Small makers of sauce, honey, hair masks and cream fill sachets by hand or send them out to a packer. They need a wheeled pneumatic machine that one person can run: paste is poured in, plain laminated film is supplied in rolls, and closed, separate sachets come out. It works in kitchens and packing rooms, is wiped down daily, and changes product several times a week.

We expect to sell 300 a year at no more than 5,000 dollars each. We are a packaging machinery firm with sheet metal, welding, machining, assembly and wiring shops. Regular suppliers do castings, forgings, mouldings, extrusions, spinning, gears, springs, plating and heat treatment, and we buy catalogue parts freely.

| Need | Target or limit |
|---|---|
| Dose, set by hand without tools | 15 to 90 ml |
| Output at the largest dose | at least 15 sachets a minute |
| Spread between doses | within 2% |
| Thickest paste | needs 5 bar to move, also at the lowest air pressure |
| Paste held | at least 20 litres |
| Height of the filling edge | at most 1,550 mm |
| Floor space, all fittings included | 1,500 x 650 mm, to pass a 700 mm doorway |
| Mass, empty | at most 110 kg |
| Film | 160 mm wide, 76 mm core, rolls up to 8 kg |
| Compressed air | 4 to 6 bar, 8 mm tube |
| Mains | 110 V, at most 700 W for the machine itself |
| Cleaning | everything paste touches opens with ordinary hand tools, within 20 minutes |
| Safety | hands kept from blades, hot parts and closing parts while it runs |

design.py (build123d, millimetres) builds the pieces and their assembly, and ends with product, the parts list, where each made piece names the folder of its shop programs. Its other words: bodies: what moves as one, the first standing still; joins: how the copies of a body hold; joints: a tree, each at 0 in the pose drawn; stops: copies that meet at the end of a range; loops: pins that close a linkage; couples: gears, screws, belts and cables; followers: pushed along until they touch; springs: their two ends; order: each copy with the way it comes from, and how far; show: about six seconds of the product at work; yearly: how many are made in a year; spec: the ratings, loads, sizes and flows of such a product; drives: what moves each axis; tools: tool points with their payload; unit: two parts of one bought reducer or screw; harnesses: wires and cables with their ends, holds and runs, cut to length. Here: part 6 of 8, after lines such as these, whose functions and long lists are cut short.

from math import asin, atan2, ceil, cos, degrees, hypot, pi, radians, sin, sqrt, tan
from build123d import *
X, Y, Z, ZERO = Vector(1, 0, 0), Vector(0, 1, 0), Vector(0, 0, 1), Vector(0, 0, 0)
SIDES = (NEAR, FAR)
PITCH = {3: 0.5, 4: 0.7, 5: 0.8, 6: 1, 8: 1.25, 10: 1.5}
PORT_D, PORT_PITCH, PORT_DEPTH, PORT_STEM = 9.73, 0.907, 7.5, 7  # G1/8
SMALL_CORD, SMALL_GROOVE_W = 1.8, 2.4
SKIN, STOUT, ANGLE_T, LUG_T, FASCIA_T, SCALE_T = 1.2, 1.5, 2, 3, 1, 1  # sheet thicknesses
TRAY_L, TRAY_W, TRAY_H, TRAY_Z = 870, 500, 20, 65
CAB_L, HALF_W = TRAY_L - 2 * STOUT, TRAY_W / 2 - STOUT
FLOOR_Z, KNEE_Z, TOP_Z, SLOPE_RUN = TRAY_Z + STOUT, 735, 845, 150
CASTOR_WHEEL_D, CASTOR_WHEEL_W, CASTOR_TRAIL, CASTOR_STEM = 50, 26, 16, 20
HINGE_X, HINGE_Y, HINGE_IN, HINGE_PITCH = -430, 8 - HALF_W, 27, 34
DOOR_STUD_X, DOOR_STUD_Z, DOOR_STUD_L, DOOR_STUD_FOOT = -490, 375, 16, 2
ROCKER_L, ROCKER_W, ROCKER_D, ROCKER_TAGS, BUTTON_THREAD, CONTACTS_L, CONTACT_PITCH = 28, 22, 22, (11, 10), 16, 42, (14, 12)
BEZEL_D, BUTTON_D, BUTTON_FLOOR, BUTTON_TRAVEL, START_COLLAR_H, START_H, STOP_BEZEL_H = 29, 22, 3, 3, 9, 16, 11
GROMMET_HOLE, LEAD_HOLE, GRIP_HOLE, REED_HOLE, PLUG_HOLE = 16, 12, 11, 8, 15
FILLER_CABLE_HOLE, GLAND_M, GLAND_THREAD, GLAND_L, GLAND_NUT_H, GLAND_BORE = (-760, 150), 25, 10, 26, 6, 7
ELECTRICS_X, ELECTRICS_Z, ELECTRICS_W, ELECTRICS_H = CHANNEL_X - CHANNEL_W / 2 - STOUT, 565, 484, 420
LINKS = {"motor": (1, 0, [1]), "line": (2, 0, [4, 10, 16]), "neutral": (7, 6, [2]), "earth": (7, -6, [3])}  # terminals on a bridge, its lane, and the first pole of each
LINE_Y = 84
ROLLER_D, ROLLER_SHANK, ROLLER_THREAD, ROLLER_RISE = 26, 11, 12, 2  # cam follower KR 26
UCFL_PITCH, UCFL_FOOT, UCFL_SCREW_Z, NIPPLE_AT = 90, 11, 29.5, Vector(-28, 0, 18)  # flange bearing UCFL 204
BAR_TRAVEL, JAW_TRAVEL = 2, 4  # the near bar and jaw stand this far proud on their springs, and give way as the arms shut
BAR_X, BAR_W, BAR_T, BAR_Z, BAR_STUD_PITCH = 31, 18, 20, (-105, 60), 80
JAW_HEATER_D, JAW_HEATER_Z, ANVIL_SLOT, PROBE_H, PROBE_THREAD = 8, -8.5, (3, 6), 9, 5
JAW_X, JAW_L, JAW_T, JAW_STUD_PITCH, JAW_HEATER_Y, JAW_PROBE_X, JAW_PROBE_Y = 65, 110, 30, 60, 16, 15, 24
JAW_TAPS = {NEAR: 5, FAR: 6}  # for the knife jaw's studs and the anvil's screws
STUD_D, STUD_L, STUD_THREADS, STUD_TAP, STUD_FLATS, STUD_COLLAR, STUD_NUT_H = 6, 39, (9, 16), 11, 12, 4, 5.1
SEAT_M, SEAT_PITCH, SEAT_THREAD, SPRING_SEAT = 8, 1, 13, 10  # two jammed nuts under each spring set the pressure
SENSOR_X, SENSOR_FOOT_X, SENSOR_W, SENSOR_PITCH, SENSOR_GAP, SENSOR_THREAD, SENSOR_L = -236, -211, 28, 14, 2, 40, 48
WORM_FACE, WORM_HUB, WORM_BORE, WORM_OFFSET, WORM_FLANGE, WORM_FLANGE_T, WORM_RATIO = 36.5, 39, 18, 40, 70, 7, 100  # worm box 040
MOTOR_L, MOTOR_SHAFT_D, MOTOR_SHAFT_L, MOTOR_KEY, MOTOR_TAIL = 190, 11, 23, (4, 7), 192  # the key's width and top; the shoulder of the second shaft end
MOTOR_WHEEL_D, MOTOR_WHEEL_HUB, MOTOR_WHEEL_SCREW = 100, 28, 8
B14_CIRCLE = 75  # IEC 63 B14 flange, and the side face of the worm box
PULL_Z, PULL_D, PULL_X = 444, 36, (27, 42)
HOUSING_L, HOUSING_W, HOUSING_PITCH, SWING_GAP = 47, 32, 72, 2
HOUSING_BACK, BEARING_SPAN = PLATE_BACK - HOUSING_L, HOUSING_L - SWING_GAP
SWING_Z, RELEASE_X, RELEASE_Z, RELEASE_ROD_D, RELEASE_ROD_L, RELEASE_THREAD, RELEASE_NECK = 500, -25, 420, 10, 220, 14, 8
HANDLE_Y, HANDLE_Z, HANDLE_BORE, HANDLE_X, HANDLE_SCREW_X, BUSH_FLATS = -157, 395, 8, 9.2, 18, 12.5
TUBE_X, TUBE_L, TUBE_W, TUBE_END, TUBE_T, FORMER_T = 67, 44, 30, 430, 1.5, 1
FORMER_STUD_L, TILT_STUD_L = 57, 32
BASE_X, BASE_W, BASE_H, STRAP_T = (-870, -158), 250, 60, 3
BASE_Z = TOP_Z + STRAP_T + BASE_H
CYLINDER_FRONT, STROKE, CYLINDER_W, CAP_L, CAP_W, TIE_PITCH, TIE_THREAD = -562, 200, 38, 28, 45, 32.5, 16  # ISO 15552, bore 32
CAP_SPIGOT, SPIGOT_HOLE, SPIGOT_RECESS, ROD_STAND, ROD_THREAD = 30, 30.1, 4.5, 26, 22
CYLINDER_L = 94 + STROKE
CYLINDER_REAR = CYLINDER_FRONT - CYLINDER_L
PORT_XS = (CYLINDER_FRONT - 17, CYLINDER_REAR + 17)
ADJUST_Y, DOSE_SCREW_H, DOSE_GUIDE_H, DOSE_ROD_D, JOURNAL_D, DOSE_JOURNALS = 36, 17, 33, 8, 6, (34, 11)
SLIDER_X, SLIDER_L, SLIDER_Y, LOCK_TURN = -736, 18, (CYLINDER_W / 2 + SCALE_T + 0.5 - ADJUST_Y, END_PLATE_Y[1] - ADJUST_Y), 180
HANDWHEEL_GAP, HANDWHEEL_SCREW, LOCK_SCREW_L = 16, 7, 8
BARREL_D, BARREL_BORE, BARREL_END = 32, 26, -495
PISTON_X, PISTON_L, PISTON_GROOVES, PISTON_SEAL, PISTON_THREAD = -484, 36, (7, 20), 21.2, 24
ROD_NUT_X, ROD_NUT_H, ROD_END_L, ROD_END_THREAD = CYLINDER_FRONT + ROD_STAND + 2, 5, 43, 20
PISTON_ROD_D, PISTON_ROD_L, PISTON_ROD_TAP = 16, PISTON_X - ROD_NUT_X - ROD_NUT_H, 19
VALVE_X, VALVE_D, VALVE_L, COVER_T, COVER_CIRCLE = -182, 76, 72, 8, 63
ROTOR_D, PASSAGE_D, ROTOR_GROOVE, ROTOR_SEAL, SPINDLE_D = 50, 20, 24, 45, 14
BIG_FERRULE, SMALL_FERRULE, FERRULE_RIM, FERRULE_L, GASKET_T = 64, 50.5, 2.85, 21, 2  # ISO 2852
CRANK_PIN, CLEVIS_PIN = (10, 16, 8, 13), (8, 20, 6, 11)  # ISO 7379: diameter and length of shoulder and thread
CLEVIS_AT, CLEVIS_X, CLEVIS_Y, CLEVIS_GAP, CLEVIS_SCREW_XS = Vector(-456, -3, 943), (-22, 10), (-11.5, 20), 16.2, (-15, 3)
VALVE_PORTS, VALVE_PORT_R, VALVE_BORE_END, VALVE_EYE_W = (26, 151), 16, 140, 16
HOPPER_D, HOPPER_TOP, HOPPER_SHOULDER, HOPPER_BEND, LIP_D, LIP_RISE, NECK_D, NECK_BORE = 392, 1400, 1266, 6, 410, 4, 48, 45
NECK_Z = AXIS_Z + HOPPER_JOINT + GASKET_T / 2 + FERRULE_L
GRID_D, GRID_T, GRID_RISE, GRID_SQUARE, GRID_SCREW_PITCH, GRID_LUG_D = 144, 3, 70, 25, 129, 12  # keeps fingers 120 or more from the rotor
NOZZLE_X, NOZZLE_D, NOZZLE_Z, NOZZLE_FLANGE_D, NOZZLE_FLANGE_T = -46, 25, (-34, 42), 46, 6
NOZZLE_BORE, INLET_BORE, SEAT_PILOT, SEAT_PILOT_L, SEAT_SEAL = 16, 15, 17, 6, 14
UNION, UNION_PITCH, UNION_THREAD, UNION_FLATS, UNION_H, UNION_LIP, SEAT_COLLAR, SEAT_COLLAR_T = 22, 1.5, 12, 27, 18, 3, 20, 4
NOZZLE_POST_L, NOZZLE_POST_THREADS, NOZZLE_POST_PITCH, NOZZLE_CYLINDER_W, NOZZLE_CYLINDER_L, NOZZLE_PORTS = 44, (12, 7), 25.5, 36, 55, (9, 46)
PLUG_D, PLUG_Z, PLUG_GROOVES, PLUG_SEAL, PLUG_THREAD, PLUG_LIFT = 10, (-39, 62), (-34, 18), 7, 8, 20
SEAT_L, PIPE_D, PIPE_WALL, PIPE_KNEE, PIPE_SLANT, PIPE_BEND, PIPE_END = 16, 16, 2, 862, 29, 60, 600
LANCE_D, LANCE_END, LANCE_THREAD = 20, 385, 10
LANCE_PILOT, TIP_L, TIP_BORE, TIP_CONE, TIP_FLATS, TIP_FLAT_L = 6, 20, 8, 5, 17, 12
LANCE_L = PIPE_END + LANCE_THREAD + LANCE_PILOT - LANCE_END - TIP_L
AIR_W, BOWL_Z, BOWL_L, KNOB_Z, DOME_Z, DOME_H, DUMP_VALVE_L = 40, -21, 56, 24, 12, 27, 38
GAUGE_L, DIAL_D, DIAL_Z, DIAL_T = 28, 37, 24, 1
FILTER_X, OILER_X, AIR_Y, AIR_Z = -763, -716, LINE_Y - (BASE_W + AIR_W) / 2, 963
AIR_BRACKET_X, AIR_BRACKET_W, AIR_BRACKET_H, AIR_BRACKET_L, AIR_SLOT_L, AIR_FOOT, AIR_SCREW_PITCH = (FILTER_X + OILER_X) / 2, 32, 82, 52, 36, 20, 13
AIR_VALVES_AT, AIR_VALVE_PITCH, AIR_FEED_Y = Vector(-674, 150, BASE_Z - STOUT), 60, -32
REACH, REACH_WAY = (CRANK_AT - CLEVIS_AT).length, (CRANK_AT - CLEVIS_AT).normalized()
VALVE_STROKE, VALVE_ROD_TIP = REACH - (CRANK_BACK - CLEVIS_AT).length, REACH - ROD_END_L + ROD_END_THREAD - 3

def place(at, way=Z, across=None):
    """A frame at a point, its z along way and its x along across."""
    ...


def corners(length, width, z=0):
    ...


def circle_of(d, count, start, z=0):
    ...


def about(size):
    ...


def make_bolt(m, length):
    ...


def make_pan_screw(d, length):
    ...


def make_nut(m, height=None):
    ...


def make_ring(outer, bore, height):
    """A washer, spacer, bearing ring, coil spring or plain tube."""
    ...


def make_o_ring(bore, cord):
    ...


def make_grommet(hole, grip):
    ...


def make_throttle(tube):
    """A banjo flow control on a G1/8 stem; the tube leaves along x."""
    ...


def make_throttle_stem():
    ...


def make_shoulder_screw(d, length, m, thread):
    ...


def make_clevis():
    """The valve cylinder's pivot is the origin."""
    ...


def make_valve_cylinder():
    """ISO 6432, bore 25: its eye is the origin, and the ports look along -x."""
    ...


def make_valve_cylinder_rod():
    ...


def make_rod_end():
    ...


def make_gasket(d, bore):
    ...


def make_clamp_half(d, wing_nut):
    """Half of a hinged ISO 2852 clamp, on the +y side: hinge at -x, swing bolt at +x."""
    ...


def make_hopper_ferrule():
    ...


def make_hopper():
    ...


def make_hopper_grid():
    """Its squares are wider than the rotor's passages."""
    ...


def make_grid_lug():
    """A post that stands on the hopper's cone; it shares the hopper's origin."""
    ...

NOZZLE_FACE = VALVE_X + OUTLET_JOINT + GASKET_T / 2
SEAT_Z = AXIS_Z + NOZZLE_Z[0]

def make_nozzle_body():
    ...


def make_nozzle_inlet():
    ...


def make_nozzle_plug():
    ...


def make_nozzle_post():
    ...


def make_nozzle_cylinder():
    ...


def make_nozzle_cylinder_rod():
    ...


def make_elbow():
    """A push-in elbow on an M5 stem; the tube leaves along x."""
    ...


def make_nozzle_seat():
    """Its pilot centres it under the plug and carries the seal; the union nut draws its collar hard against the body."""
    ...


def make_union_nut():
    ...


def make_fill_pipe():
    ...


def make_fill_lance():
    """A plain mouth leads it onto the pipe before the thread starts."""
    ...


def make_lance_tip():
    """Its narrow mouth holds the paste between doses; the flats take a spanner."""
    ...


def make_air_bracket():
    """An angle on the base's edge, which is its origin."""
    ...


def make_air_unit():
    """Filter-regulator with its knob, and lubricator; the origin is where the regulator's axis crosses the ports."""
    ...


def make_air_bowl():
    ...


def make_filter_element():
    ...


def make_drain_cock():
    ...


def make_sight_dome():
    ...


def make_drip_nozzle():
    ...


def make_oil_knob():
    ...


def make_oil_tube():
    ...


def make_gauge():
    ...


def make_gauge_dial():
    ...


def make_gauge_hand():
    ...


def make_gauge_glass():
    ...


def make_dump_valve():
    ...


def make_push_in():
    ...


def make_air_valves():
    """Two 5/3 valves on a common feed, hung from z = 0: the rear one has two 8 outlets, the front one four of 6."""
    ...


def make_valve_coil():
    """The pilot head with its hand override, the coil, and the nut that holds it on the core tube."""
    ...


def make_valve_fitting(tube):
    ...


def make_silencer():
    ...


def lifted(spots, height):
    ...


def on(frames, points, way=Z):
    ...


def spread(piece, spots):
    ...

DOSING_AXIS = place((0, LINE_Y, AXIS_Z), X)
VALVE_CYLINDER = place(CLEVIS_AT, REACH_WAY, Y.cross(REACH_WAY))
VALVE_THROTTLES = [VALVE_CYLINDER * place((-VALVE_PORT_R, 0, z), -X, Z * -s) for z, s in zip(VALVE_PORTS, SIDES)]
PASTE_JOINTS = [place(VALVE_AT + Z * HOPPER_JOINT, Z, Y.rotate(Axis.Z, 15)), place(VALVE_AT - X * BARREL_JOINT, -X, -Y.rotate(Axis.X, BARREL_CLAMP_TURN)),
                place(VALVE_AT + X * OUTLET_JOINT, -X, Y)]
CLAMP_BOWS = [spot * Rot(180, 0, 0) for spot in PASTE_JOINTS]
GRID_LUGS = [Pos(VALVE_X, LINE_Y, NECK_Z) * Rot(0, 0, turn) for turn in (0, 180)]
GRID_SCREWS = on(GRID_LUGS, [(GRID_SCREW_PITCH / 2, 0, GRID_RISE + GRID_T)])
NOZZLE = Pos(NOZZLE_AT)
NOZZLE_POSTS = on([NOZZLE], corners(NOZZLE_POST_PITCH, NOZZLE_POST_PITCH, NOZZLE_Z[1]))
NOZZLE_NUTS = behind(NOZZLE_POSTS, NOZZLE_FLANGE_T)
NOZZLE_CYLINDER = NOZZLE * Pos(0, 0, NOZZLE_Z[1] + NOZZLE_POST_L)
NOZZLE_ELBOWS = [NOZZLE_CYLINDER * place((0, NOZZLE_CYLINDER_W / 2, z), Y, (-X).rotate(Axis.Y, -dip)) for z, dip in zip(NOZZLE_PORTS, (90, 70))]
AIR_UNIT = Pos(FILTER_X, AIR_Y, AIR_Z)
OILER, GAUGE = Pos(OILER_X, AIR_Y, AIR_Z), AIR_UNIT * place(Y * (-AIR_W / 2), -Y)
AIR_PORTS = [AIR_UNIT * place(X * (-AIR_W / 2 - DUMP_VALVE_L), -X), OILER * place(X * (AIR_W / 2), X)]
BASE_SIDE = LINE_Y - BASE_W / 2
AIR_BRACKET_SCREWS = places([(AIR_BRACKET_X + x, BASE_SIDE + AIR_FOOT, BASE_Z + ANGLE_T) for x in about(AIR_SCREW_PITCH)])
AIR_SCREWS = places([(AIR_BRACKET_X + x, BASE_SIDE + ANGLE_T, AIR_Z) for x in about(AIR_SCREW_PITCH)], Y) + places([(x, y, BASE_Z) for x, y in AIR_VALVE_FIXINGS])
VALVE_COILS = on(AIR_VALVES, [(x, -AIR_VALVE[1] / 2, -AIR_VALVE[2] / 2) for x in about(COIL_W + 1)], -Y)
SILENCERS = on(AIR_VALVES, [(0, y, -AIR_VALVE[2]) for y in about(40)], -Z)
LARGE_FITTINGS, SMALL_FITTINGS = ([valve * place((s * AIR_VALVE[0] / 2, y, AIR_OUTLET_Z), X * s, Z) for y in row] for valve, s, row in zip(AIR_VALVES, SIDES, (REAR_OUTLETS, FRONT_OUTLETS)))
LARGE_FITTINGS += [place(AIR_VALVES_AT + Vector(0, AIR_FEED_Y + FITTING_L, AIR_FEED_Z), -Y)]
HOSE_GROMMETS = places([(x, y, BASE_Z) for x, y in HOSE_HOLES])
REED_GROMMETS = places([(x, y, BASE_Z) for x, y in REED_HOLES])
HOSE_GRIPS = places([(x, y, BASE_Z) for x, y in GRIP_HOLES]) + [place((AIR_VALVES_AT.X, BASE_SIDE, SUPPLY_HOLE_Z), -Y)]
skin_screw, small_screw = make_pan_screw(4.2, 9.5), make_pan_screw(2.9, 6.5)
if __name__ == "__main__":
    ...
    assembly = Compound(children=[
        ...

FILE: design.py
        Pos(CLEVIS_AT) * make_clevis(),  # Clevis-1
        place(CLEVIS_AT + Y * (CLEVIS_GAP / 2 - CLEVIS_PIN[1]), -Y) * make_shoulder_screw(*CLEVIS_PIN),  # Clevis pin-1
        VALVE_CYLINDER * make_valve_cylinder(),  # Valve cylinder-1
        VALVE_CYLINDER * make_valve_cylinder_rod(),  # Valve cylinder rod-1
        VALVE_CYLINDER * Pos(0, 0, REACH - ROD_END_L - ROD_NUT_H) * make_nut(10, ROD_NUT_H),  # Rod nut-2
        VALVE_CYLINDER * Pos(0, 0, REACH) * make_rod_end(),  # Rod end-1
        *spread(make_throttle(6), VALVE_THROTTLES),  # Valve throttle
        *spread(make_throttle_stem(), VALVE_THROTTLES),  # Valve throttle stem
        PASTE_JOINTS[0] * make_gasket(BIG_FERRULE, NECK_BORE),  # Hopper gasket-1
        PASTE_JOINTS[1] * make_gasket(BIG_FERRULE, BARREL_BORE),  # Barrel gasket-1
        PASTE_JOINTS[2] * make_gasket(SMALL_FERRULE, PASSAGE_D + 1),  # Nozzle gasket-1
        *spread(make_clamp_half(BIG_FERRULE, True), PASTE_JOINTS[:2]),  # Large clamp
        *spread(make_clamp_half(BIG_FERRULE, False), CLAMP_BOWS[:2]),  # Large clamp bow
        PASTE_JOINTS[2] * make_clamp_half(SMALL_FERRULE, True),  # Small clamp-1
        CLAMP_BOWS[2] * make_clamp_half(SMALL_FERRULE, False),  # Small clamp bow-1
        PASTE_JOINTS[0] * Pos(0, 0, GASKET_T / 2) * make_hopper_ferrule(),  # Hopper ferrule-1
        Pos(VALVE_X, LINE_Y, NECK_Z) * make_hopper(),  # Hopper-1
        *spread(make_grid_lug(), GRID_LUGS),  # Grid lug
        Pos(VALVE_X, LINE_Y, NECK_Z + GRID_RISE) * make_hopper_grid(),  # Hopper grid-1
        *spread(make_bolt(5, 10), GRID_SCREWS),  # Grid screw

        NOZZLE * make_nozzle_body(),  # Nozzle body-1
        DOSING_AXIS * Pos(0, 0, NOZZLE_FACE) * make_nozzle_inlet(),  # Nozzle inlet-1
        NOZZLE * make_nozzle_plug(),  # Nozzle plug-1
        *spread(make_o_ring(PLUG_SEAL, SMALL_CORD), on([NOZZLE], [Z * z for z in PLUG_GROOVES])),  # Plug seal
        *spread(make_nozzle_post(), NOZZLE_POSTS),  # Nozzle post
        *spread(make_nut(4), NOZZLE_NUTS),  # Nozzle nut
        NOZZLE_CYLINDER * make_nozzle_cylinder(),  # Nozzle cylinder-1
        NOZZLE * Pos(0, 0, PLUG_Z[1]) * make_nozzle_cylinder_rod(),  # Nozzle cylinder rod-1
        *spread(make_elbow(), NOZZLE_ELBOWS),  # Nozzle elbow
        Pos(NOZZLE_X, LINE_Y, SEAT_Z + SEAT_PILOT_L / 2) * make_o_ring(SEAT_SEAL, SMALL_CORD),  # Seat seal-1
        Pos(NOZZLE_X, LINE_Y, SEAT_Z) * make_nozzle_seat(),  # Nozzle seat-1
        Pos(NOZZLE_X, LINE_Y, SEAT_Z - SEAT_COLLAR_T - UNION_LIP) * make_union_nut(),  # Union nut-1
        Pos(NOZZLE_X, LINE_Y, SEAT_Z - SEAT_L) * make_fill_pipe(),  # Fill pipe-1
        Pos(TUBE_X, LINE_Y, LANCE_END + TIP_L) * make_fill_lance(),  # Fill lance-1
        Pos(TUBE_X, LINE_Y, LANCE_END) * make_lance_tip(),  # Lance tip-1

        Pos(AIR_BRACKET_X, BASE_SIDE, BASE_Z) * make_air_bracket(),  # Air bracket-1
        *spread(skin_screw, AIR_BRACKET_SCREWS),  # Air bracket screw
        AIR_UNIT * make_air_unit(),  # Air unit-1
        AIR_UNIT * Pos(0, 0, KNOB_Z) * make_ring(35, 28, 8),  # Regulator nut-1
        *spread(make_air_bowl(), lifted([AIR_UNIT, OILER], BOWL_Z)),  # Air bowl
        AIR_UNIT * Pos(0, 0, BOWL_Z) * make_filter_element(),  # Filter element-1
        AIR_UNIT * Pos(0, 0, BOWL_Z - BOWL_L) * make_drain_cock(),  # Drain cock-1
        OILER * Pos(0, 0, DOME_Z) * make_sight_dome(),  # Sight dome-1
        OILER * Pos(0, 0, DOME_Z) * make_drip_nozzle(),  # Drip nozzle-1
        OILER * Pos(0, 0, DOME_Z + DOME_H) * make_oil_knob(),  # Oil knob-1
        OILER * Pos(0, 0, BOWL_Z) * make_oil_tube(),  # Oil tube-1
        GAUGE * make_gauge(),  # Gauge-1
        GAUGE * Pos(0, 0, DIAL_Z) * make_gauge_dial(),  # Gauge dial-1
        GAUGE * Pos(0, 0, DIAL_Z + DIAL_T) * Rot(0, 0, 225) * make_gauge_hand(),  # Gauge hand-1
        GAUGE * Pos(0, 0, GAUGE_L) * make_gauge_glass(),  # Gauge glass-1
        AIR_UNIT * place(X * (-AIR_W / 2), -X) * make_dump_valve(),  # Dump valve-1
        *spread(make_push_in(), AIR_PORTS),  # Air port
        Pos(AIR_VALVES_AT) * make_air_valves(),  # Solenoid valves-1
        *spread(make_valve_coil(), VALVE_COILS),  # Valve coil
        *spread(make_valve_fitting(8), LARGE_FITTINGS),  # Large fitting
        *spread(make_valve_fitting(6), SMALL_FITTINGS),  # Small fitting
        *spread(make_silencer(), SILENCERS),  # Silencer
        *spread(make_pan_screw(4, 10), AIR_SCREWS),  # Air screw
        *spread(make_grommet(GROMMET_HOLE, STOUT), HOSE_GROMMETS),  # Hose grommet
        *spread(make_grommet(GRIP_HOLE, STOUT), HOSE_GRIPS),  # Hose grip
        *spread(make_grommet(REED_HOLE, STOUT), REED_GROMMETS),  # Reed grommet
    ])


# ---------------------------------------------------------------- the product

STAINLESS, WETTED, MILD, C45, ALUMINIUM, ACETAL = "stainless steel 304", "stainless steel 316", "mild steel S235", "steel C45", "aluminium 6061-T6", "acetal (POM)"
GALVANISED, ACRYLIC = "galvanised steel DX51D", "acrylic"
BRIGHT, ZINC, BLACK = "stainless steel", "zinc steel", "black plastic"
A2, FOOD_GRADE = {"material": STAINLESS, "finish": BRIGHT}, {"material": "rubber FKM"}  # screws and O-rings of the filler


def made(material, finish, *pieces, **more):
    return {piece: {"folder": piece.lower().replace(" ", "_"), "material": material, "finish": finish, **more} for piece in pieces}


def stock(size, *pieces, **more):
    return {piece: {"bought": size, **more} for piece in pieces}


def unit(name, *parts, **more):
    """A bought unit: its parts as (piece, finish, material, grams)."""
    return {piece: {"bought": name, "finish": finish, "material": material, "grams": grams, **more} for piece, finish, material, grams in parts}


def thread(male, d, start, way, length, pitch=None):
    return {"male": male, "d": d, "pitch": pitch or PITCH[d], "from": Vector(start), "to": Vector(start) + way * length}


def copies(piece, which):
    return [f"{piece}-{k}" for k in (range(1, which + 1) if isinstance(which, int) else which)]


def first(*pieces):
    return [f"{piece}-1" for piece in pieces]


def nth(k, *pieces):
    return [f"{piece}-{k}" for piece in pieces]


def axis_of(spot):
    return Plane(spot).z_dir


def put(what, way=None, travel=60, **more):
    return {"put": [what] if isinstance(what, str) else what, **({"from": way, "travel": travel} if way else {}), **more}


def fit(piece, spots, travel=30):
    """Steps that bring each copy in along its own axis."""
    return [put(f"{piece}-{k}", axis_of(spot), travel) for k, spot in enumerate(spots, 1)]


def reach_in(piece, spots, travel, out=-Y):
    """Steps for copies that are passed in through the nearest side opening of the cabinet."""
    steps = []
    for k, spot in enumerate(spots, 1):
        free = spot.position + axis_of(spot) * travel
        moves = [axis_of(spot) * travel, X * ((-230 if free.X > ELECTRICS_X else -600) - free.X), Z * min(KNEE_Z - free.Z, 0), out * TRAY_W]
        steps.append(put(f"{piece}-{k}", path=[move for move in moves if move.length]))
    return steps


def from_below(piece, spots, travel):
    """Steps for copies that are passed up into the filler's base."""
    return [put(f"{piece}-{k}", path=[axis_of(spot) * travel, Z * -BASE_H]) for k, spot in enumerate(spots, 1)]


def group(name, *steps):
    return {"group": name, "steps": list(steps)}


def joint(name, kind, base, moves, spot, **more):
    return {"name": name, "type": kind, "on": base, "moves": moves, "at": spot.position, "axis": axis_of(spot), **more}


PIECES = {
    **made(STAINLESS, BRIGHT, "Tray", "Floor rib", "Hood", "Top rib", "Rear panel", "Middle post", "Post channel", "Panel ledge", "Front side panel",
           "Rear side panel", "Panel tongue", "Door", "Hinge lug", "Switch tab", "Jaw guard", "Guide stud", "Bar stud", "Jaw stud", "Knife holder", "Swing pin", "Pull shaft", "Wheel hub", "Release rod",
           "Handle spindle", "Former trough", "Former collar", "Former band", "Former tube", "Former keel", "Former bracket", "Near stand post", "Far stand post",
           "Near stand arm", "Far stand arm", "Stand cap", "Stand sleeve", "Guide rod", "Filler base", "Base rib", "Base strap", "Dose screw", "Dose guide", "Piston rod", "Clevis",
           "Hopper ferrule", "Hopper", "Hopper grid", "Grid lug", "Nozzle post", "Union nut", "Air bracket", "Valve doubler", "Corner angle", "Reel socket", "Brake washer"),
    **made(WETTED, BRIGHT, "Barrel", "Barrel ferrule", "Valve body", "Gland cover", "Blind cover", "Nozzle body", "Nozzle inlet", "Nozzle plug",
           "Nozzle seat", "Fill pipe", "Fill lance", "Lance tip"),
    **made(WETTED, "chrome", "Rotor"),
    **made(MILD, ZINC, "Mechanism plate", "Lower deck", "Upper deck", "Frame leg", "Frame foot", "Sensor bracket", "Stepper plate", "Valve lever"),
    **made(MILD, "blackened steel", "Bar carrier"),
    **made(MILD, "#8f7d3c zinc steel", "Seal arm", "Jaw arm"),
    **made(C45, "blackened steel", "Camshaft", "Jaw cam", "Seal cam", "Pivot post", "Pull gear", "Pinion", "Reel collar"),
    **made(C45, "nickel", "Anvil jaw", "Knife jaw"),
    **made(C45, ZINC, "Reel shaft"),
    **made("copper", "#8c8f92 nickel", "Seal bar"),
    **made("stainless steel 420", BRIGHT, "Knife"),
    **made("brass C360", "chrome", "Handle bush"),
    **made(GALVANISED, ZINC, "Electrics plate"),
    **made(ALUMINIUM, "aluminium", "Pull housing", "Swing block", "Cylinder front plate", "Cylinder rear plate", "Dose slider", "Saddle", "Saddle cap", "Valve foot"),
    **made(ACRYLIC, "#2a45b8 plastic", "Dose scale"),
    **made(ACRYLIC, "#35207a plastic", "Fascia"),
    **made(ACETAL, "white plastic", "Reel hub", "Eccentric"),
    **made("PA6", "#e6e0c0 plastic", "Edge collar"),
    **made("PTFE", "white plastic", "Piston"),
    **made("ABS", BLACK, "Console housing"),
    **made("silicone", "black rubber", "Wheel tyre"),
    **made("foam", "black rubber", "Console gasket"),
    **made("FR4", "green plastic", "Control board"),
    **stock("TAPPING 4.2x9.5", "Panel screw", "Hood screw", "Electrics screw", "Air bracket screw", "Guard lock screw"),
    **stock("TAPPING 2.9x6.5", "Guard screw", "Console screw", "Corner screw"), **stock("TAPPING 2.9x9.5", "Board screw", "Inlet screw"),
    **stock("ISO7045 M3x6", "Hinge screw"), **stock("ISO7045 M4x8", "Device screw"), **stock("CLINCH M4", "Device nut"), **stock("ISO7045 M4x10", "Air screw"), **stock("ISO7045 M5x8", "Frame screw"),
    **stock("ISO7045 M5x16", "Carrier screw", "Spring screw"), **stock("ISO7045 M5x25", "Nip spring screw"), **stock("ISO7045 M6x20", "Earth stud"), **stock("ISO7045 M4x35", "Fan screw"),
    **stock("ISO4017 M5x14", "Motor bolt"), **stock("ISO4017 M6x10", "Foot bolt"), **stock("ISO4017 M6x12", "End screw"), **stock("ISO4017 M6x16", "Strap bolt"),
    **stock("ISO4017 M8x12", "Frame bolt"), **stock("ISO4017 M8x40", "Rod bolt"), **stock("ISO4017 M8x45", "Stand bolt"),
    **stock("ISO4017 M10x18", "Post bolt"), **stock("ISO4017 M10x30", "Bearing bolt"),
    **stock("ISO4762 M4x8", "Sensor screw"), **stock("ISO4762 M4x8", "Knife screw", **A2), **stock("ISO4762 M4x10", "Stepper screw"), **stock("ISO4762 M6x14", "Worm box screw"),
    **stock("ISO4762 M5x10", "Reel collar screw"), **stock("ISO4762 M6x60", "Swing screw"), **stock("ISO4762 M6x80", "Housing screw"),
    **stock("ISO4762 M5x16", "Cover screw", **A2), **stock("ISO4762 M5x25", "Lever screw", "Holder screw", **A2), **stock("ISO4762 M5x30", "Saddle screw", **A2),
    **stock("ISO4762 M6x12", "Block screw", "Valve screw", **A2), **stock("ISO4762 M6x16", "Cylinder screw", **A2), **stock("ISO4762 M6x50", "Jaw screw", **A2),
    **stock("ISO4017 M5x10", "Grid screw", **A2), **stock("ISO4017 M6x16", "Valve bolt", **A2), **stock("ISO7089 M6", "Valve washer", "Jaw washer", **A2), **stock("CLINCH M6", "Valve nut"),
    **stock("ISO4026 M3x6", "Edge collar screw"), **stock("ISO4026 M4x5", "Hub set screw"), **stock("ISO4026 M4x6", "Reed screw", "Guide screw"),
    **stock("ISO4026 M4x8", "Handwheel screw"), **stock("ISO4026 M4x10", "Heater screw"), **stock("ISO4026 M5x5", "Bearing set screw"),
    **stock("ISO4026 M5x6", "Handle set screw", "Motor set screw"), **stock("ISO4026 M5x12", "Eccentric screw"),
    **stock("ISO4026 M6x8", "Cam set screw"), **stock("ISO4026 M6x12", "Lever set screw"),
    **stock("ISO4032 M4", "Nozzle nut", "Fan nut"), **stock("ISO4032 M6", "Earth nut", "Lug nut"), **stock("ISO4032 M8", "Former nut"),
    **stock("ISO7040 M6", "Strap nut"), **stock("ISO7040 M8", "Stand nut"), **stock("ISO7040 M10", "Castor nut", "Bearing nut"),
    **stock("ISO4035 M5", "Tilt nut"), **stock("ISO4035 M8", "Former back nut"), **stock("ISO4035 M8x1", "Seat nut"),
    **stock("ISO4035 M10x1.25", "Rod nut"), **stock("ISO4035 M12x1", "Sensor nut"), **stock("ISO4035 M14x1", "Handle nut"),
    **stock("ISO7089 M5", "Carrier washer", "Stud washer"), **stock("ISO7089 M6", "Strap washer"), **stock("ISO7089 M8", "Frame washer", "Stand washer"),
    **stock("ISO7089 M10", "Swing washer", "Crank washer"), **stock("ISO7089 M14", "Handle washer"), **stock(f"ROD M8x{FORMER_STUD_L}", "Former stud"), **stock(f"ROD M5x{TILT_STUD_L}", "Tilt stud"),
    **stock("BEARING 6900", "Pull bearing outer", "Pull bearing inner"), **stock("BEARING 6003", "Reel bearing outer", "Reel bearing inner"),
    **stock("ORING 21.2x2.65", "Piston seal", **FOOD_GRADE), **stock("ORING 45x2.65", "Rotor seal", **FOOD_GRADE),
    **stock("ORING 7x1.8", "Plug seal", **FOOD_GRADE), **stock("ORING 14x1.8", "Seat seal", **FOOD_GRADE),
    **unit("swivel castor 50 mm, M10 stem, 60 kg", ("Castor stem", ZINC, "steel", 50), ("Castor fork", ZINC, "steel", 65), ("Castor wheel", "#b3190f plastic", "PA6", 45)),
    **unit("concealed pin hinge, 5 mm pin", ("Door hinge", ZINC, "zinc", 35)),
    **unit("flanged earthing weld stud M6 x 16, stainless", ("Door stud", BRIGHT, STAINLESS, 6)),
    **unit("flush push-button cabinet latch 82 x 22", ("Latch body", "aluminium", "zinc", 70), ("Latch button", "#a01a14 plastic", "ABS", 2),
           ("Latch handle", "aluminium", "zinc", 20), ("Latch cam", ZINC, "steel", 15)),
    **unit("snap-in plunger door switch 250 V 3 A", ("Door switch", BLACK, "PA6", 8)),
    **unit("graphic LCD module 128 x 64, 3.3 V, backlight 5 V 0.2 W", ("Display", "#56607f plastic", "glass", 40)),
    **unit("self-adhesive membrane keypad, 8 keys", ("Keypad", "#e3d93c plastic", "PET", 6)),
    **unit("22 mm push button head, green", ("Start collar", BLACK, "PA6", 10), ("Start bezel", "chrome", "aluminium", 5), ("Start button", "#0b7a4b plastic", "PC", 3)),
    **unit("22 mm push button head, yellow", ("Stop bezel", "chrome", "zinc", 25), ("Stop button", "#e8b412 plastic", "PC", 3)),
    **unit("contact block 1 NO 1 NC with mounting nut, 250 V 6 A", ("Contact block", BLACK, "PA6", 25)),
    **unit("snap-in two-pole rocker switch 31 x 25, 125 V 20 A", ("Mains switch", BLACK, "PA6", 13), ("Mains rocker", BLACK, "PA6", 3)),
    **unit("IEC C14 inlet with 6.3 A fuse", ("Mains inlet", BLACK, "PA6", 18)),
    **unit("snap-in socket NEMA 5-15, 125 V", ("Outlet socket", BLACK, "PA6", 12)),
    **unit("blanking plug for a 15 hole", ("Blanking plug", "light grey plastic", "PA6", 1)),
    **unit("insulating boot for a fused C14 inlet, 600 V", ("Inlet boot", "black rubber", "silicone", 6)),
    **unit("insulating boot for a snap-in NEMA socket, 600 V", ("Outlet boot", "black rubber", "silicone", 5)),
    **unit("fan 120 x 25, 24 V 3 W", ("Fan frame", BLACK, "PBT-GF30", 90), ("Fan impeller", BLACK, "PBT-GF30", 50)),
    **unit("finger guard 120", ("Fan guard", BLACK, "ABS", 14)),
    **unit("DIN rail 35 x 7.5 x 260", ("DIN rail", ZINC, "steel", 90)),
    **unit("two-pole circuit breaker C6", ("Breaker", "white plastic", "PA6", 200)),
    **unit("three-pole contactor 20 A, coil 24 V 2 W", ("Contactor", "light grey plastic", "PA6", 230)),
    **unit("row of 21 rail terminals 2.5 mm2 with bridges: 7 each for line, neutral and earth", ("Terminal row", "grey plastic", "PA6", 80),
           *[(f"{net.capitalize()} terminal", "brass", "brass", 5 * count) for net, (count, _, _) in LINKS.items()]),
    **unit("slotted wiring duct 30 x 40 x 400", ("Wiring duct", "grey plastic", "PVC", 65)),
    **unit("snap-on lid for wiring duct 30 x 400", ("Duct lid", "grey plastic", "PVC", 22)),
    **unit("power supply 110 V to 24 V 75 W, terminals IP20", ("Power supply", "aluminium", "aluminium", 280)),
    **unit("stepper driver 24 V 3 A", ("Stepper driver", "black paint", "aluminium", 260)),
    **unit("solid-state relay 240 V 10 A, input 3 to 32 V", ("Solid-state relay", BLACK, "PBT-GF30", 100)),
    **unit("self-adhesive cable tie mount 19 x 19", ("Tie mount", "white plastic", "PA6", 1)),
    **unit("rubber grommet for a 16 hole", ("Cable grommet", "black rubber", "rubber", 1)),
    **unit("split cable gland M25 x 1.5 with sealing washer and lock nut, gripping 7", ("Cable gland", BLACK, "PA6", 16), ("Gland nut", BLACK, "PA6", 3)),
    **unit("rubber hose grommet for a 16 hole", ("Hose grommet", "black rubber", "rubber", 1)),
    **unit("rubber grommet for an 11 hole, gripping 8", ("Hose grip", "black rubber", "rubber", 1)),
    **unit("rubber grommet for an 8 hole", ("Reed grommet", "black rubber", "rubber", 1)),
    **unit("silicone grommet for a 12 hole", ("Lead grommet", "black rubber", "silicone", 1)),
    **unit("worm gearbox 040, 100:1, IEC 63 B14 input", ("Worm box", "#3f6fa8 paint", "aluminium", 1500), ("Worm wheel", "steel", "steel", 600), ("Worm", "steel", "steel", 200)),
    **unit("capacitor motor IEC 63 B14, 110 V 120 W, 1650 rpm, with thermal cut-out and second shaft end", ("Motor case", "#3f6fa8 paint", "aluminium", 2900), ("Motor shaft", "steel", "steel", 1120)),
    **unit("solid disc handwheel 100 with steel hub, bore 11 with keyway", ("Motor handwheel", BLACK, "bakelite", 150)),
    **unit("stepper motor NEMA 23, 1.2 N m, 24 V 20 W", ("Stepper case", "black paint", "steel", 540), ("Stepper shaft", "steel", "steel", 160)),
    **unit("circlip DIN 472 22 x 1", ("Circlip", "blackened steel", "spring steel", 1), flexible=True),
    **unit("parallel key DIN 6885 A 6 x 6 x 50", ("Worm key", "steel", "steel", 14)),
    **unit("parallel key DIN 6885 A 6 x 6 x 25", ("Cam key", "steel", "steel", 7)),
    **unit("flange bearing unit UCFL 204", ("Flange bearing", "#3c6b4a paint", "cast iron", 320), ("Bearing insert", "steel", "steel", 150), ("Grease nipple", "brass", "brass", 3)),
    **unit("inductive proximity switch M12, 4 mm, 24 V", ("Proximity switch", "nickel", "brass", 30)),
    **unit("flanged sintered bronze bush 16 x 20 x 20", ("Pivot bush", "bronze", "bronze", 17)),
    **unit("sintered bronze bush 16 x 20 x 20", ("Upper bush", "bronze", "bronze", 15)),
    **unit("food-grade polymer plain bush 14 x 16 x 15", ("Spindle bush", "white plastic", ACETAL, 1)),
    **unit("all-metal lock nut ISO 7042 M5", ("Stud nut", ZINC, "steel", 1.3)),
    **unit("shaft end washer 6.6 x 26 x 3", ("End washer", ZINC, "steel", 12)),
    **unit("cam follower KR 26", ("Roller stud", "steel", "steel", 25), ("Cam roller", "steel", "steel", 35)),
    **unit("extension spring 1.6 x 12, 44 coils, free length 95", ("Seal return spring", ZINC, "spring steel", 24)),
    **unit("extension spring 1.6 x 12, 41 coils, free length 90", ("Jaw return spring", ZINC, "spring steel", 22)),
    **unit("extension spring 1.6 x 14, 30 coils, free length 72", ("Nip spring", ZINC, "spring steel", 18)),
    # the bar hangs below its studs, so its springs press with 300 and 85 N, and their sum acts at the middle of its face
    **unit("compression spring 2.5 x 14, 6 coils, ends ground, free length 32", ("Lower bar spring", BRIGHT, "stainless spring steel 301", 11)),
    **unit("compression spring 1.6 x 12, 6 coils, ends ground, free length 34", ("Upper bar spring", BRIGHT, "stainless spring steel 301", 4)),
    # the jaws meet with 130 N, hold the film with 195 N as the knife comes out, and seal with 390 N
    **unit("compression spring 2.2 x 13, 5 coils, ends ground, free length 24", ("Jaw spring", BRIGHT, "stainless spring steel 301", 7)),

    **unit("compression spring 2.2 x 27, 3 coils, ends ground, free length 36", ("Brake spring", BRIGHT, "stainless spring steel 301", 11)),
    **unit("stainless spacer 6.2 x 8 x 30", ("Bar spacer", BRIGHT, STAINLESS, 5)),
    **unit("stainless spacer 6.2 x 10 x 28", ("Jaw spacer", BRIGHT, STAINLESS, 11)),
    **unit("steel spacer 5.2 x 7 x 6", ("Spring sleeve", ZINC, "steel", 1)),
    **unit("steel spacer 5.2 x 7 x 20", ("Nip spring sleeve", ZINC, "steel", 3)),
    **unit("steel spacer 6.4 x 12 x 22", ("Stepper spacer", ZINC, "steel", 14)),
    **unit("cartridge heater 6 x 100, 110 V 50 W, right-angle leads with earth", ("Bar heater", BRIGHT, STAINLESS, 25)),
    **unit("cartridge heater 8 x 100, 110 V 100 W, right-angle leads with earth", ("Jaw heater", BRIGHT, STAINLESS, 28)),
    **unit("thermocouple type K, M6 screw-in", ("Thermocouple", BRIGHT, STAINLESS, 6)),
    **unit("bimetal thermal cut-out, opens at 180 C, 250 V 5 A, M6 stud", ("Bar limit thermostat", BRIGHT, STAINLESS, 7)),
    **unit("bimetal thermal cut-out, opens at 260 C, 250 V 5 A, M6 stud", ("Limit thermostat", BRIGHT, STAINLESS, 7)),
    **unit("lever handle, bore 8", ("Release handle", "chrome", "zinc", 45)),
    **unit("laminated film 160 wide on a 76 core", ("Film roll", "#f1efe2 plastic", "PET", 1100), prop=True),
    **unit("laminated film 160 wide on a 76 core", ("Film core", "#8a6d4b paint", "card", 220)),  # it comes and goes with the roll
    **unit("air cylinder ISO 15552 32 x 200, magnetic, with reed switch 24 V", ("Drive cylinder", "aluminium", "aluminium", 480), ("Drive front cap", "#2b3538 paint", "aluminium", 130),
           ("Drive rear cap", "#2b3538 paint", "aluminium", 130), ("Drive rod", "chrome", "steel", 300), ("Front reed switch", "light grey plastic", "PA6", 5)),
    **unit("reed switch 24 V", ("Rear reed switch", BLACK, "PA6", 5)),
    **unit("air cylinder ISO 6432 25 x 75, rear eye, rod extended by 10", ("Valve cylinder", BRIGHT, STAINLESS, 240), ("Valve cylinder rod", "chrome", "steel", 110)),
    **unit("compact air cylinder 20 x 20", ("Nozzle cylinder", "aluminium", "aluminium", 130), ("Nozzle cylinder rod", "chrome", "steel", 25)),
    **unit("flow control elbow G1/8, tube 8, meter-in with free exhaust, knurled lock nut", ("Drive throttle", BLACK, "PBT-GF30", 6), ("Drive throttle stem", "nickel", "brass", 16)),
    **unit("flow control elbow G1/8, tube 6, knurled lock nut", ("Valve throttle", BLACK, "PBT-GF30", 5), ("Valve throttle stem", "nickel", "brass", 16)),
    **unit("push-in elbow M5, tube 6", ("Nozzle elbow", BLACK, "PBT-GF30", 6)),
    **unit("rod end M10 x 1.25, bore 10", ("Rod end", ZINC, "steel", 72)),
    **unit("shoulder screw ISO 7379 10 x 16", ("Crank pin", BRIGHT, "steel", 24)),
    **unit("shoulder screw ISO 7379 8 x 20", ("Clevis pin", BRIGHT, "steel", 15)),
    **unit("knurled handwheel 58 with crank grip, bore 6", ("Handwheel", BLACK, "bakelite", 70)),
    **unit("knurled thumb screw M4 x 8, head 12, stainless", ("Dose lock screw", BRIGHT, STAINLESS, 6)),
    **unit("sanitary clamp ISO 2852, 64", ("Large clamp", BRIGHT, STAINLESS, 125), ("Large clamp bow", BRIGHT, STAINLESS, 95)),
    **unit("sanitary clamp ISO 2852, 50.5", ("Small clamp", BRIGHT, STAINLESS, 105), ("Small clamp bow", BRIGHT, STAINLESS, 75)),
    **unit("clamp gasket 64 x 45", ("Hopper gasket", "white rubber", "silicone", 4)),
    **unit("clamp gasket 64 x 26", ("Barrel gasket", "white rubber", "silicone", 6)),
    **unit("clamp gasket 50.5 x 21", ("Nozzle gasket", "white rubber", "silicone", 4)),
    **unit("air service unit G1/4: dump valve, filter-regulator, gauge, lubricator, push-in 8", ("Air unit", "black paint", "aluminium", 300),
           ("Regulator nut", "#c01a22 plastic", "ABS", 4), ("Air bowl", "clear", "PC", 16), ("Filter element", "brass", "bronze", 15), ("Drain cock", "brass", "brass", 6),
           ("Sight dome", "clear", "PC", 6), ("Drip nozzle", "nickel", "brass", 10), ("Oil knob", BLACK, "ABS", 1), ("Oil tube", "white plastic", "PA6", 1),
           ("Gauge", "chrome", "steel", 40), ("Gauge dial", "white paint", "aluminium", 3), ("Gauge hand", "black paint", "aluminium", 0.1), ("Gauge glass", "clear", "PC", 1),
           ("Dump valve", "#1d9bd8 paint", "aluminium", 45), ("Air port", "nickel", "brass", 16)),
    **unit("two 5/3 double solenoid valves on a common feed, both with exhaust centre, 24 V 3 W each, with fittings and silencers",
           ("Solenoid valves", "aluminium", "aluminium", 320), ("Valve coil", BLACK, "PBT-GF30", 35),
           ("Large fitting", "nickel", "brass", 12), ("Small fitting", "nickel", "brass", 8), ("Silencer", "brass", "bronze", 6)),
}

THREADS = {
    "Castor stem": [thread(True, 10, ZERO, Z, CASTOR_STEM)],
    "Door stud": [thread(True, 6, ZERO, Z, DOOR_STUD_L)],
    "Door hinge": [thread(False, 3, (0, SKIN - HALF_W - HINGE_Y, z), Y, 6) for z in about(HINGE_PITCH)],
    **{barrel: [thread(True, BUTTON_D, ZERO, -Z, BUTTON_THREAD, 1)] for barrel in ("Start collar", "Stop bezel")},
    "Contact block": [thread(False, BUTTON_D, ZERO, Z, BUTTON_THREAD, 1)],
    "Cable gland": [thread(True, GLAND_M, ZERO, -Z, GLAND_THREAD, 1.5)],
    "Gland nut": [thread(False, GLAND_M, ZERO, Z, GLAND_NUT_H, 1.5)],
    "Worm box": [thread(False, 6, spot, -Z, 10) for spot in circle_of(B14_CIRCLE, 4, 45, WORM_FACE)],
    "Motor case": [thread(False, 5, spot, -Z, 9) for spot in circle_of(B14_CIRCLE, 4, 45)],
    "Bearing insert": [thread(False, 5, (-14.5, 0, UCFL_SCREW_Z), X, 4.5)],
    "Proximity switch": [thread(True, 12, ZERO, Z, SENSOR_THREAD, 1)],
    "Motor handwheel": [thread(False, 5, (MOTOR_KEY[1], 0, MOTOR_WHEEL_SCREW), X, MOTOR_WHEEL_HUB / 2 - MOTOR_KEY[1])],
    "Roller stud": [thread(True, 10, Z * -ROLLER_SHANK, -Z, ROLLER_THREAD, 1)],
    **{probe: [thread(True, 6, ZERO, -Z, PROBE_THREAD)] for probe in ("Thermocouple", "Bar limit thermostat", "Limit thermostat")},
    "Guide stud": [thread(True, 5, ZERO, -Z, STUD_THREADS[0]), thread(True, 5, Z * STUD_L, Z, STUD_THREADS[1])],
    **{stud: [thread(True, 5, ZERO, -Z, STUD_THREADS[0]), thread(True, SEAT_M, ZERO, Z, SEAT_THREAD, SEAT_PITCH), thread(True, 5, Z * (STUD_L + travel), Z, outer)]
       for stud, travel, outer in zip(("Jaw stud", "Bar stud"), (JAW_TRAVEL, BAR_TRAVEL), STUD_THREADS)},
    "Stud nut": [thread(False, 5, ZERO, Z, STUD_NUT_H)],
    "Seal bar": [thread(False, 5, (0, BAR_T, z), -Y, STUD_TAP) for z in about(BAR_STUD_PITCH)],
    **{jaw: [thread(False, JAW_TAPS[s], (x, JAW_T, 0), -Y, STUD_TAP) for x in about(JAW_STUD_PITCH)] for jaw, s in zip(("Knife jaw", "Anvil jaw"), SIDES)},
    "Release rod": [thread(True, 8, ZERO, -Z, RELEASE_THREAD)],
    "Swing block": [thread(False, 8, (-HOUSING_W / 2, RELEASE_Z - PULL_Z, RELEASE_X - HOUSING_BACK), X, RELEASE_THREAD + 2)],
    "Release handle": [thread(False, 5, (0, -HANDLE_BORE / 2, HANDLE_SCREW_X - HANDLE_X), -Y, 5)],
    **{cap: [thread(False, 6, spot, -Z, TIE_THREAD) for spot in corners(TIE_PITCH, TIE_PITCH)] + [thread(False, PORT_D, (-CAP_W / 2, 0, PORT_XS[0] - CYLINDER_FRONT), X, PORT_DEPTH, PORT_PITCH)]
       for cap in ("Drive front cap", "Drive rear cap")},
    **{stem: [thread(True, PORT_D, ZERO, -Z, PORT_STEM, PORT_PITCH)] for stem in ("Drive throttle stem", "Valve throttle stem")},
    "Drive rod": [thread(True, 10, Z * (CYLINDER_L - CAP_L + ROD_STAND), Z, ROD_THREAD, 1.25)],
    "Piston rod": [thread(False, 10, ZERO, Z, PISTON_ROD_TAP, 1.25), thread(True, 10, Z * PISTON_ROD_L, Z, PISTON_THREAD)],
    "Piston": [thread(False, 10, ZERO, Z, PISTON_THREAD + 1)],
    "Dose screw": [thread(True, DOSE_ROD_D, ZERO, Z, CYLINDER_L)],
    "Dose slider": [thread(False, DOSE_ROD_D, X * (-SLIDER_L / 2), X, SLIDER_L)],
    "Handwheel": [thread(False, 4, (0, -JOURNAL_D / 2, HANDWHEEL_SCREW), -Y, 7.5)],
    "Dose lock screw": [thread(True, 4, ZERO, Z, LOCK_SCREW_L)],
    "Valve cylinder": [thread(False, PORT_D, (-VALVE_PORT_R, 0, z), X, PORT_DEPTH, PORT_PITCH) for z in VALVE_PORTS],
    "Valve cylinder rod": [thread(True, 10, Z * VALVE_ROD_TIP, -Z, 24, 1.25)],
    "Rod end": [thread(False, 10, Z * -ROD_END_L, Z, ROD_END_THREAD, 1.25)],
    **{pin: [thread(True, m, Z * -shoulder, -Z, length)] for pin, (_, shoulder, m, length) in (("Crank pin", CRANK_PIN), ("Clevis pin", CLEVIS_PIN))},
    "Nozzle body": [thread(True, UNION, Z * NOZZLE_Z[0], Z, UNION_THREAD - UNION_PITCH, UNION_PITCH)],
    "Union nut": [thread(False, UNION, Z * UNION_H, -Z, UNION_THREAD, UNION_PITCH)],
    "Nozzle cylinder": ([thread(False, 4, spot, Z, 9) for spot in corners(NOZZLE_POST_PITCH, NOZZLE_POST_PITCH)]
                        + [thread(False, 5, (0, NOZZLE_CYLINDER_W / 2, z), -Y, 5) for z in NOZZLE_PORTS]),
    "Nozzle cylinder rod": [thread(False, 5, ZERO, Z, 9)],
    "Nozzle elbow": [thread(True, 5, ZERO, -Z, 4)],
    "Fill pipe": [thread(True, PIPE_D, (TUBE_X - NOZZLE_X, 0, PIPE_END - SEAT_Z + SEAT_L), Z, LANCE_THREAD + 2, 1)],
    "Fill lance": [thread(False, PIPE_D, Z * (LANCE_L - LANCE_PILOT), -Z, LANCE_THREAD + 2, 1)],
    "Air unit": [thread(False, 4, (AIR_BRACKET_X - FILTER_X + x, AIR_W / 2, 0), -Y, 10) for x in about(AIR_SCREW_PITCH)],
    "Solenoid valves": [thread(False, 4, X * x, -Z, 10) for x in about(AIR_VALVE_PITCH)],
}

ARM_BODIES = ("near seal arm", "far seal arm", "near jaw arm", "far jaw arm")
ARM_CAMS = ("Seal cam-1", "Seal cam-1", "Jaw cam-1", "Jaw cam-1")
ARM_LEVERS = copies("Seal arm", 2) + copies("Jaw arm", 2)
HOT_BLOCKS = copies("Seal bar", 2) + first("Knife jaw", "Anvil jaw")
HEATERS = copies("Bar heater", 2) + copies("Jaw heater", 2)
CUT_OUTS = copies("Bar limit thermostat", 2) + copies("Limit thermostat", 2)
THERMOCOUPLES = [["Thermocouple-1"], [], ["Thermocouple-2"], []]  # in the sprung block of each pair, which loses less heat and so is the hotter
STUDS = [copies(piece, 2) for piece in ("Bar stud", "Guide stud", "Jaw stud", "Jaw screw")]
STUD_SLEEVES = [first("Lower bar spring", "Upper bar spring"), *[copies(piece, 2) for piece in ("Bar spacer", "Jaw spring", "Jaw spacer")]]
STUD_SEAT_NUTS = [copies("Seat nut", 4), [], copies("Seat nut", range(5, 9)), []]


def pair(k):
    return 2 * k - 1, 2 * k


def arm_copies(k):
    carrier = [f"Bar carrier-{k}", *copies("Carrier washer", pair(k)), *copies("Carrier screw", pair(k))] if k < 3 else []
    return [ARM_LEVERS[k - 1], *nth(k, "Pivot bush", "Upper bush", "Roller stud", "Spring screw", "Spring sleeve"), *carrier, *STUD_SLEEVES[k - 1]]


def sealer_copies(k):
    outside = copies("Stud washer", pair(k)) + copies("Stud nut", pair(k)) if k < 4 else copies("Jaw washer", 2)
    return [HOT_BLOCKS[k - 1], HEATERS[k - 1], CUT_OUTS[k - 1], *THERMOCOUPLES[k - 1], f"Heater screw-{k}", *STUDS[k - 1], *STUD_SEAT_NUTS[k - 1], *outside]


def pull_copies(k):
    return [*nth(k, "Pull shaft", "Pull gear", "Wheel hub", "Wheel tyre"), *copies("Pull bearing inner", pair(k)), *copies("Hub set screw", (k, k + 3))]


BODIES = {
    "frame": [],
    "door": ["Door-1", *copies("Door hinge", 2), *copies("Hinge screw", 4), *first("Latch body", "Latch button", "Door stud"), *nth(4, "Earth nut", "Lug nut")],
    "latch": first("Latch handle", "Latch cam"),
    **{f"castor {k}": [f"Castor fork-{k}"] for k in range(1, 7)},
    **{f"castor wheel {k}": [f"Castor wheel-{k}"] for k in range(1, 7)},
    "start button": ["Start button-1"], "stop button": ["Stop button-1"], "mains rocker": ["Mains rocker-1"], "fan": ["Fan impeller-1"],
    "camshaft": [*first("Camshaft", "Worm wheel", "Worm key", "Jaw cam", "Seal cam", "Bearing insert", "Bearing set screw"),
                 *copies("Cam key", 2), *copies("Cam set screw", 2), *nth(5, "End washer", "End screw")],
    "motor": first("Motor shaft", "Worm", "Motor handwheel", "Motor set screw"),
    "near seal arm": arm_copies(1), "sprung bar": sealer_copies(1),
    "far seal arm": arm_copies(2) + sealer_copies(2),
    "near jaw arm": [*arm_copies(3), *first("Knife", "Knife holder"), *copies("Knife screw", 2), *copies("Holder screw", 2)], "sprung jaw": sealer_copies(3),
    "far jaw arm": arm_copies(4) + sealer_copies(4),
    **{f"roller {k}": [f"Cam roller-{k}"] for k in range(1, 5)},
    "stepper": ["Stepper shaft-1", "Pinion-1", "Hub set screw-3"],
    "swing": ["Swing block-1", "Release rod-1", *copies("Pull bearing outer", 2), *copies("Circlip", 2)],
    "near wheel": pull_copies(1), "far wheel": pull_copies(2),
    "release": first("Handle spindle", "Eccentric", "Release handle", "Eccentric screw", "Handle set screw"),
    "reel": [*copies("Reel hub", 2), *copies("Reel bearing outer", 2), *first("Film core", "Film roll")],
    "piston": [*first("Drive rod", "Rod nut", "Piston rod", "Piston"), *copies("Piston seal", 2)],
    "dose screw": first("Dose screw", "Handwheel", "Handwheel screw"),
    "dose slider": first("Dose slider", "Rear reed switch", "Reed screw"), "dose lock": ["Dose lock screw-1"],
    "rotor": [*first("Rotor", "Valve lever", "Lever screw", "Lever set screw", "Crank washer", "Crank pin"), *copies("Rotor seal", 2)],
    "valve cylinder": ["Valve cylinder-1", *copies("Valve throttle", 2), *copies("Valve throttle stem", 2)],
    "valve rod": ["Valve cylinder rod-1", "Rod nut-2", "Rod end-1"],
    "plug": ["Nozzle cylinder rod-1", "Nozzle plug-1", *copies("Plug seal", 2)],
}

DOOR_SWING, LATCH_TURN = 132, 90
SLIDER_RANGE = [CYLINDER_REAR + CAP_L + SLIDER_L / 2 - SLIDER_X, CYLINDER_FRONT - CAP_L - SLIDER_L / 2 - SLIDER_X]
SCREW_RATIO = -PITCH[DOSE_ROD_D] / 360
PAST_SHUT = 0.1
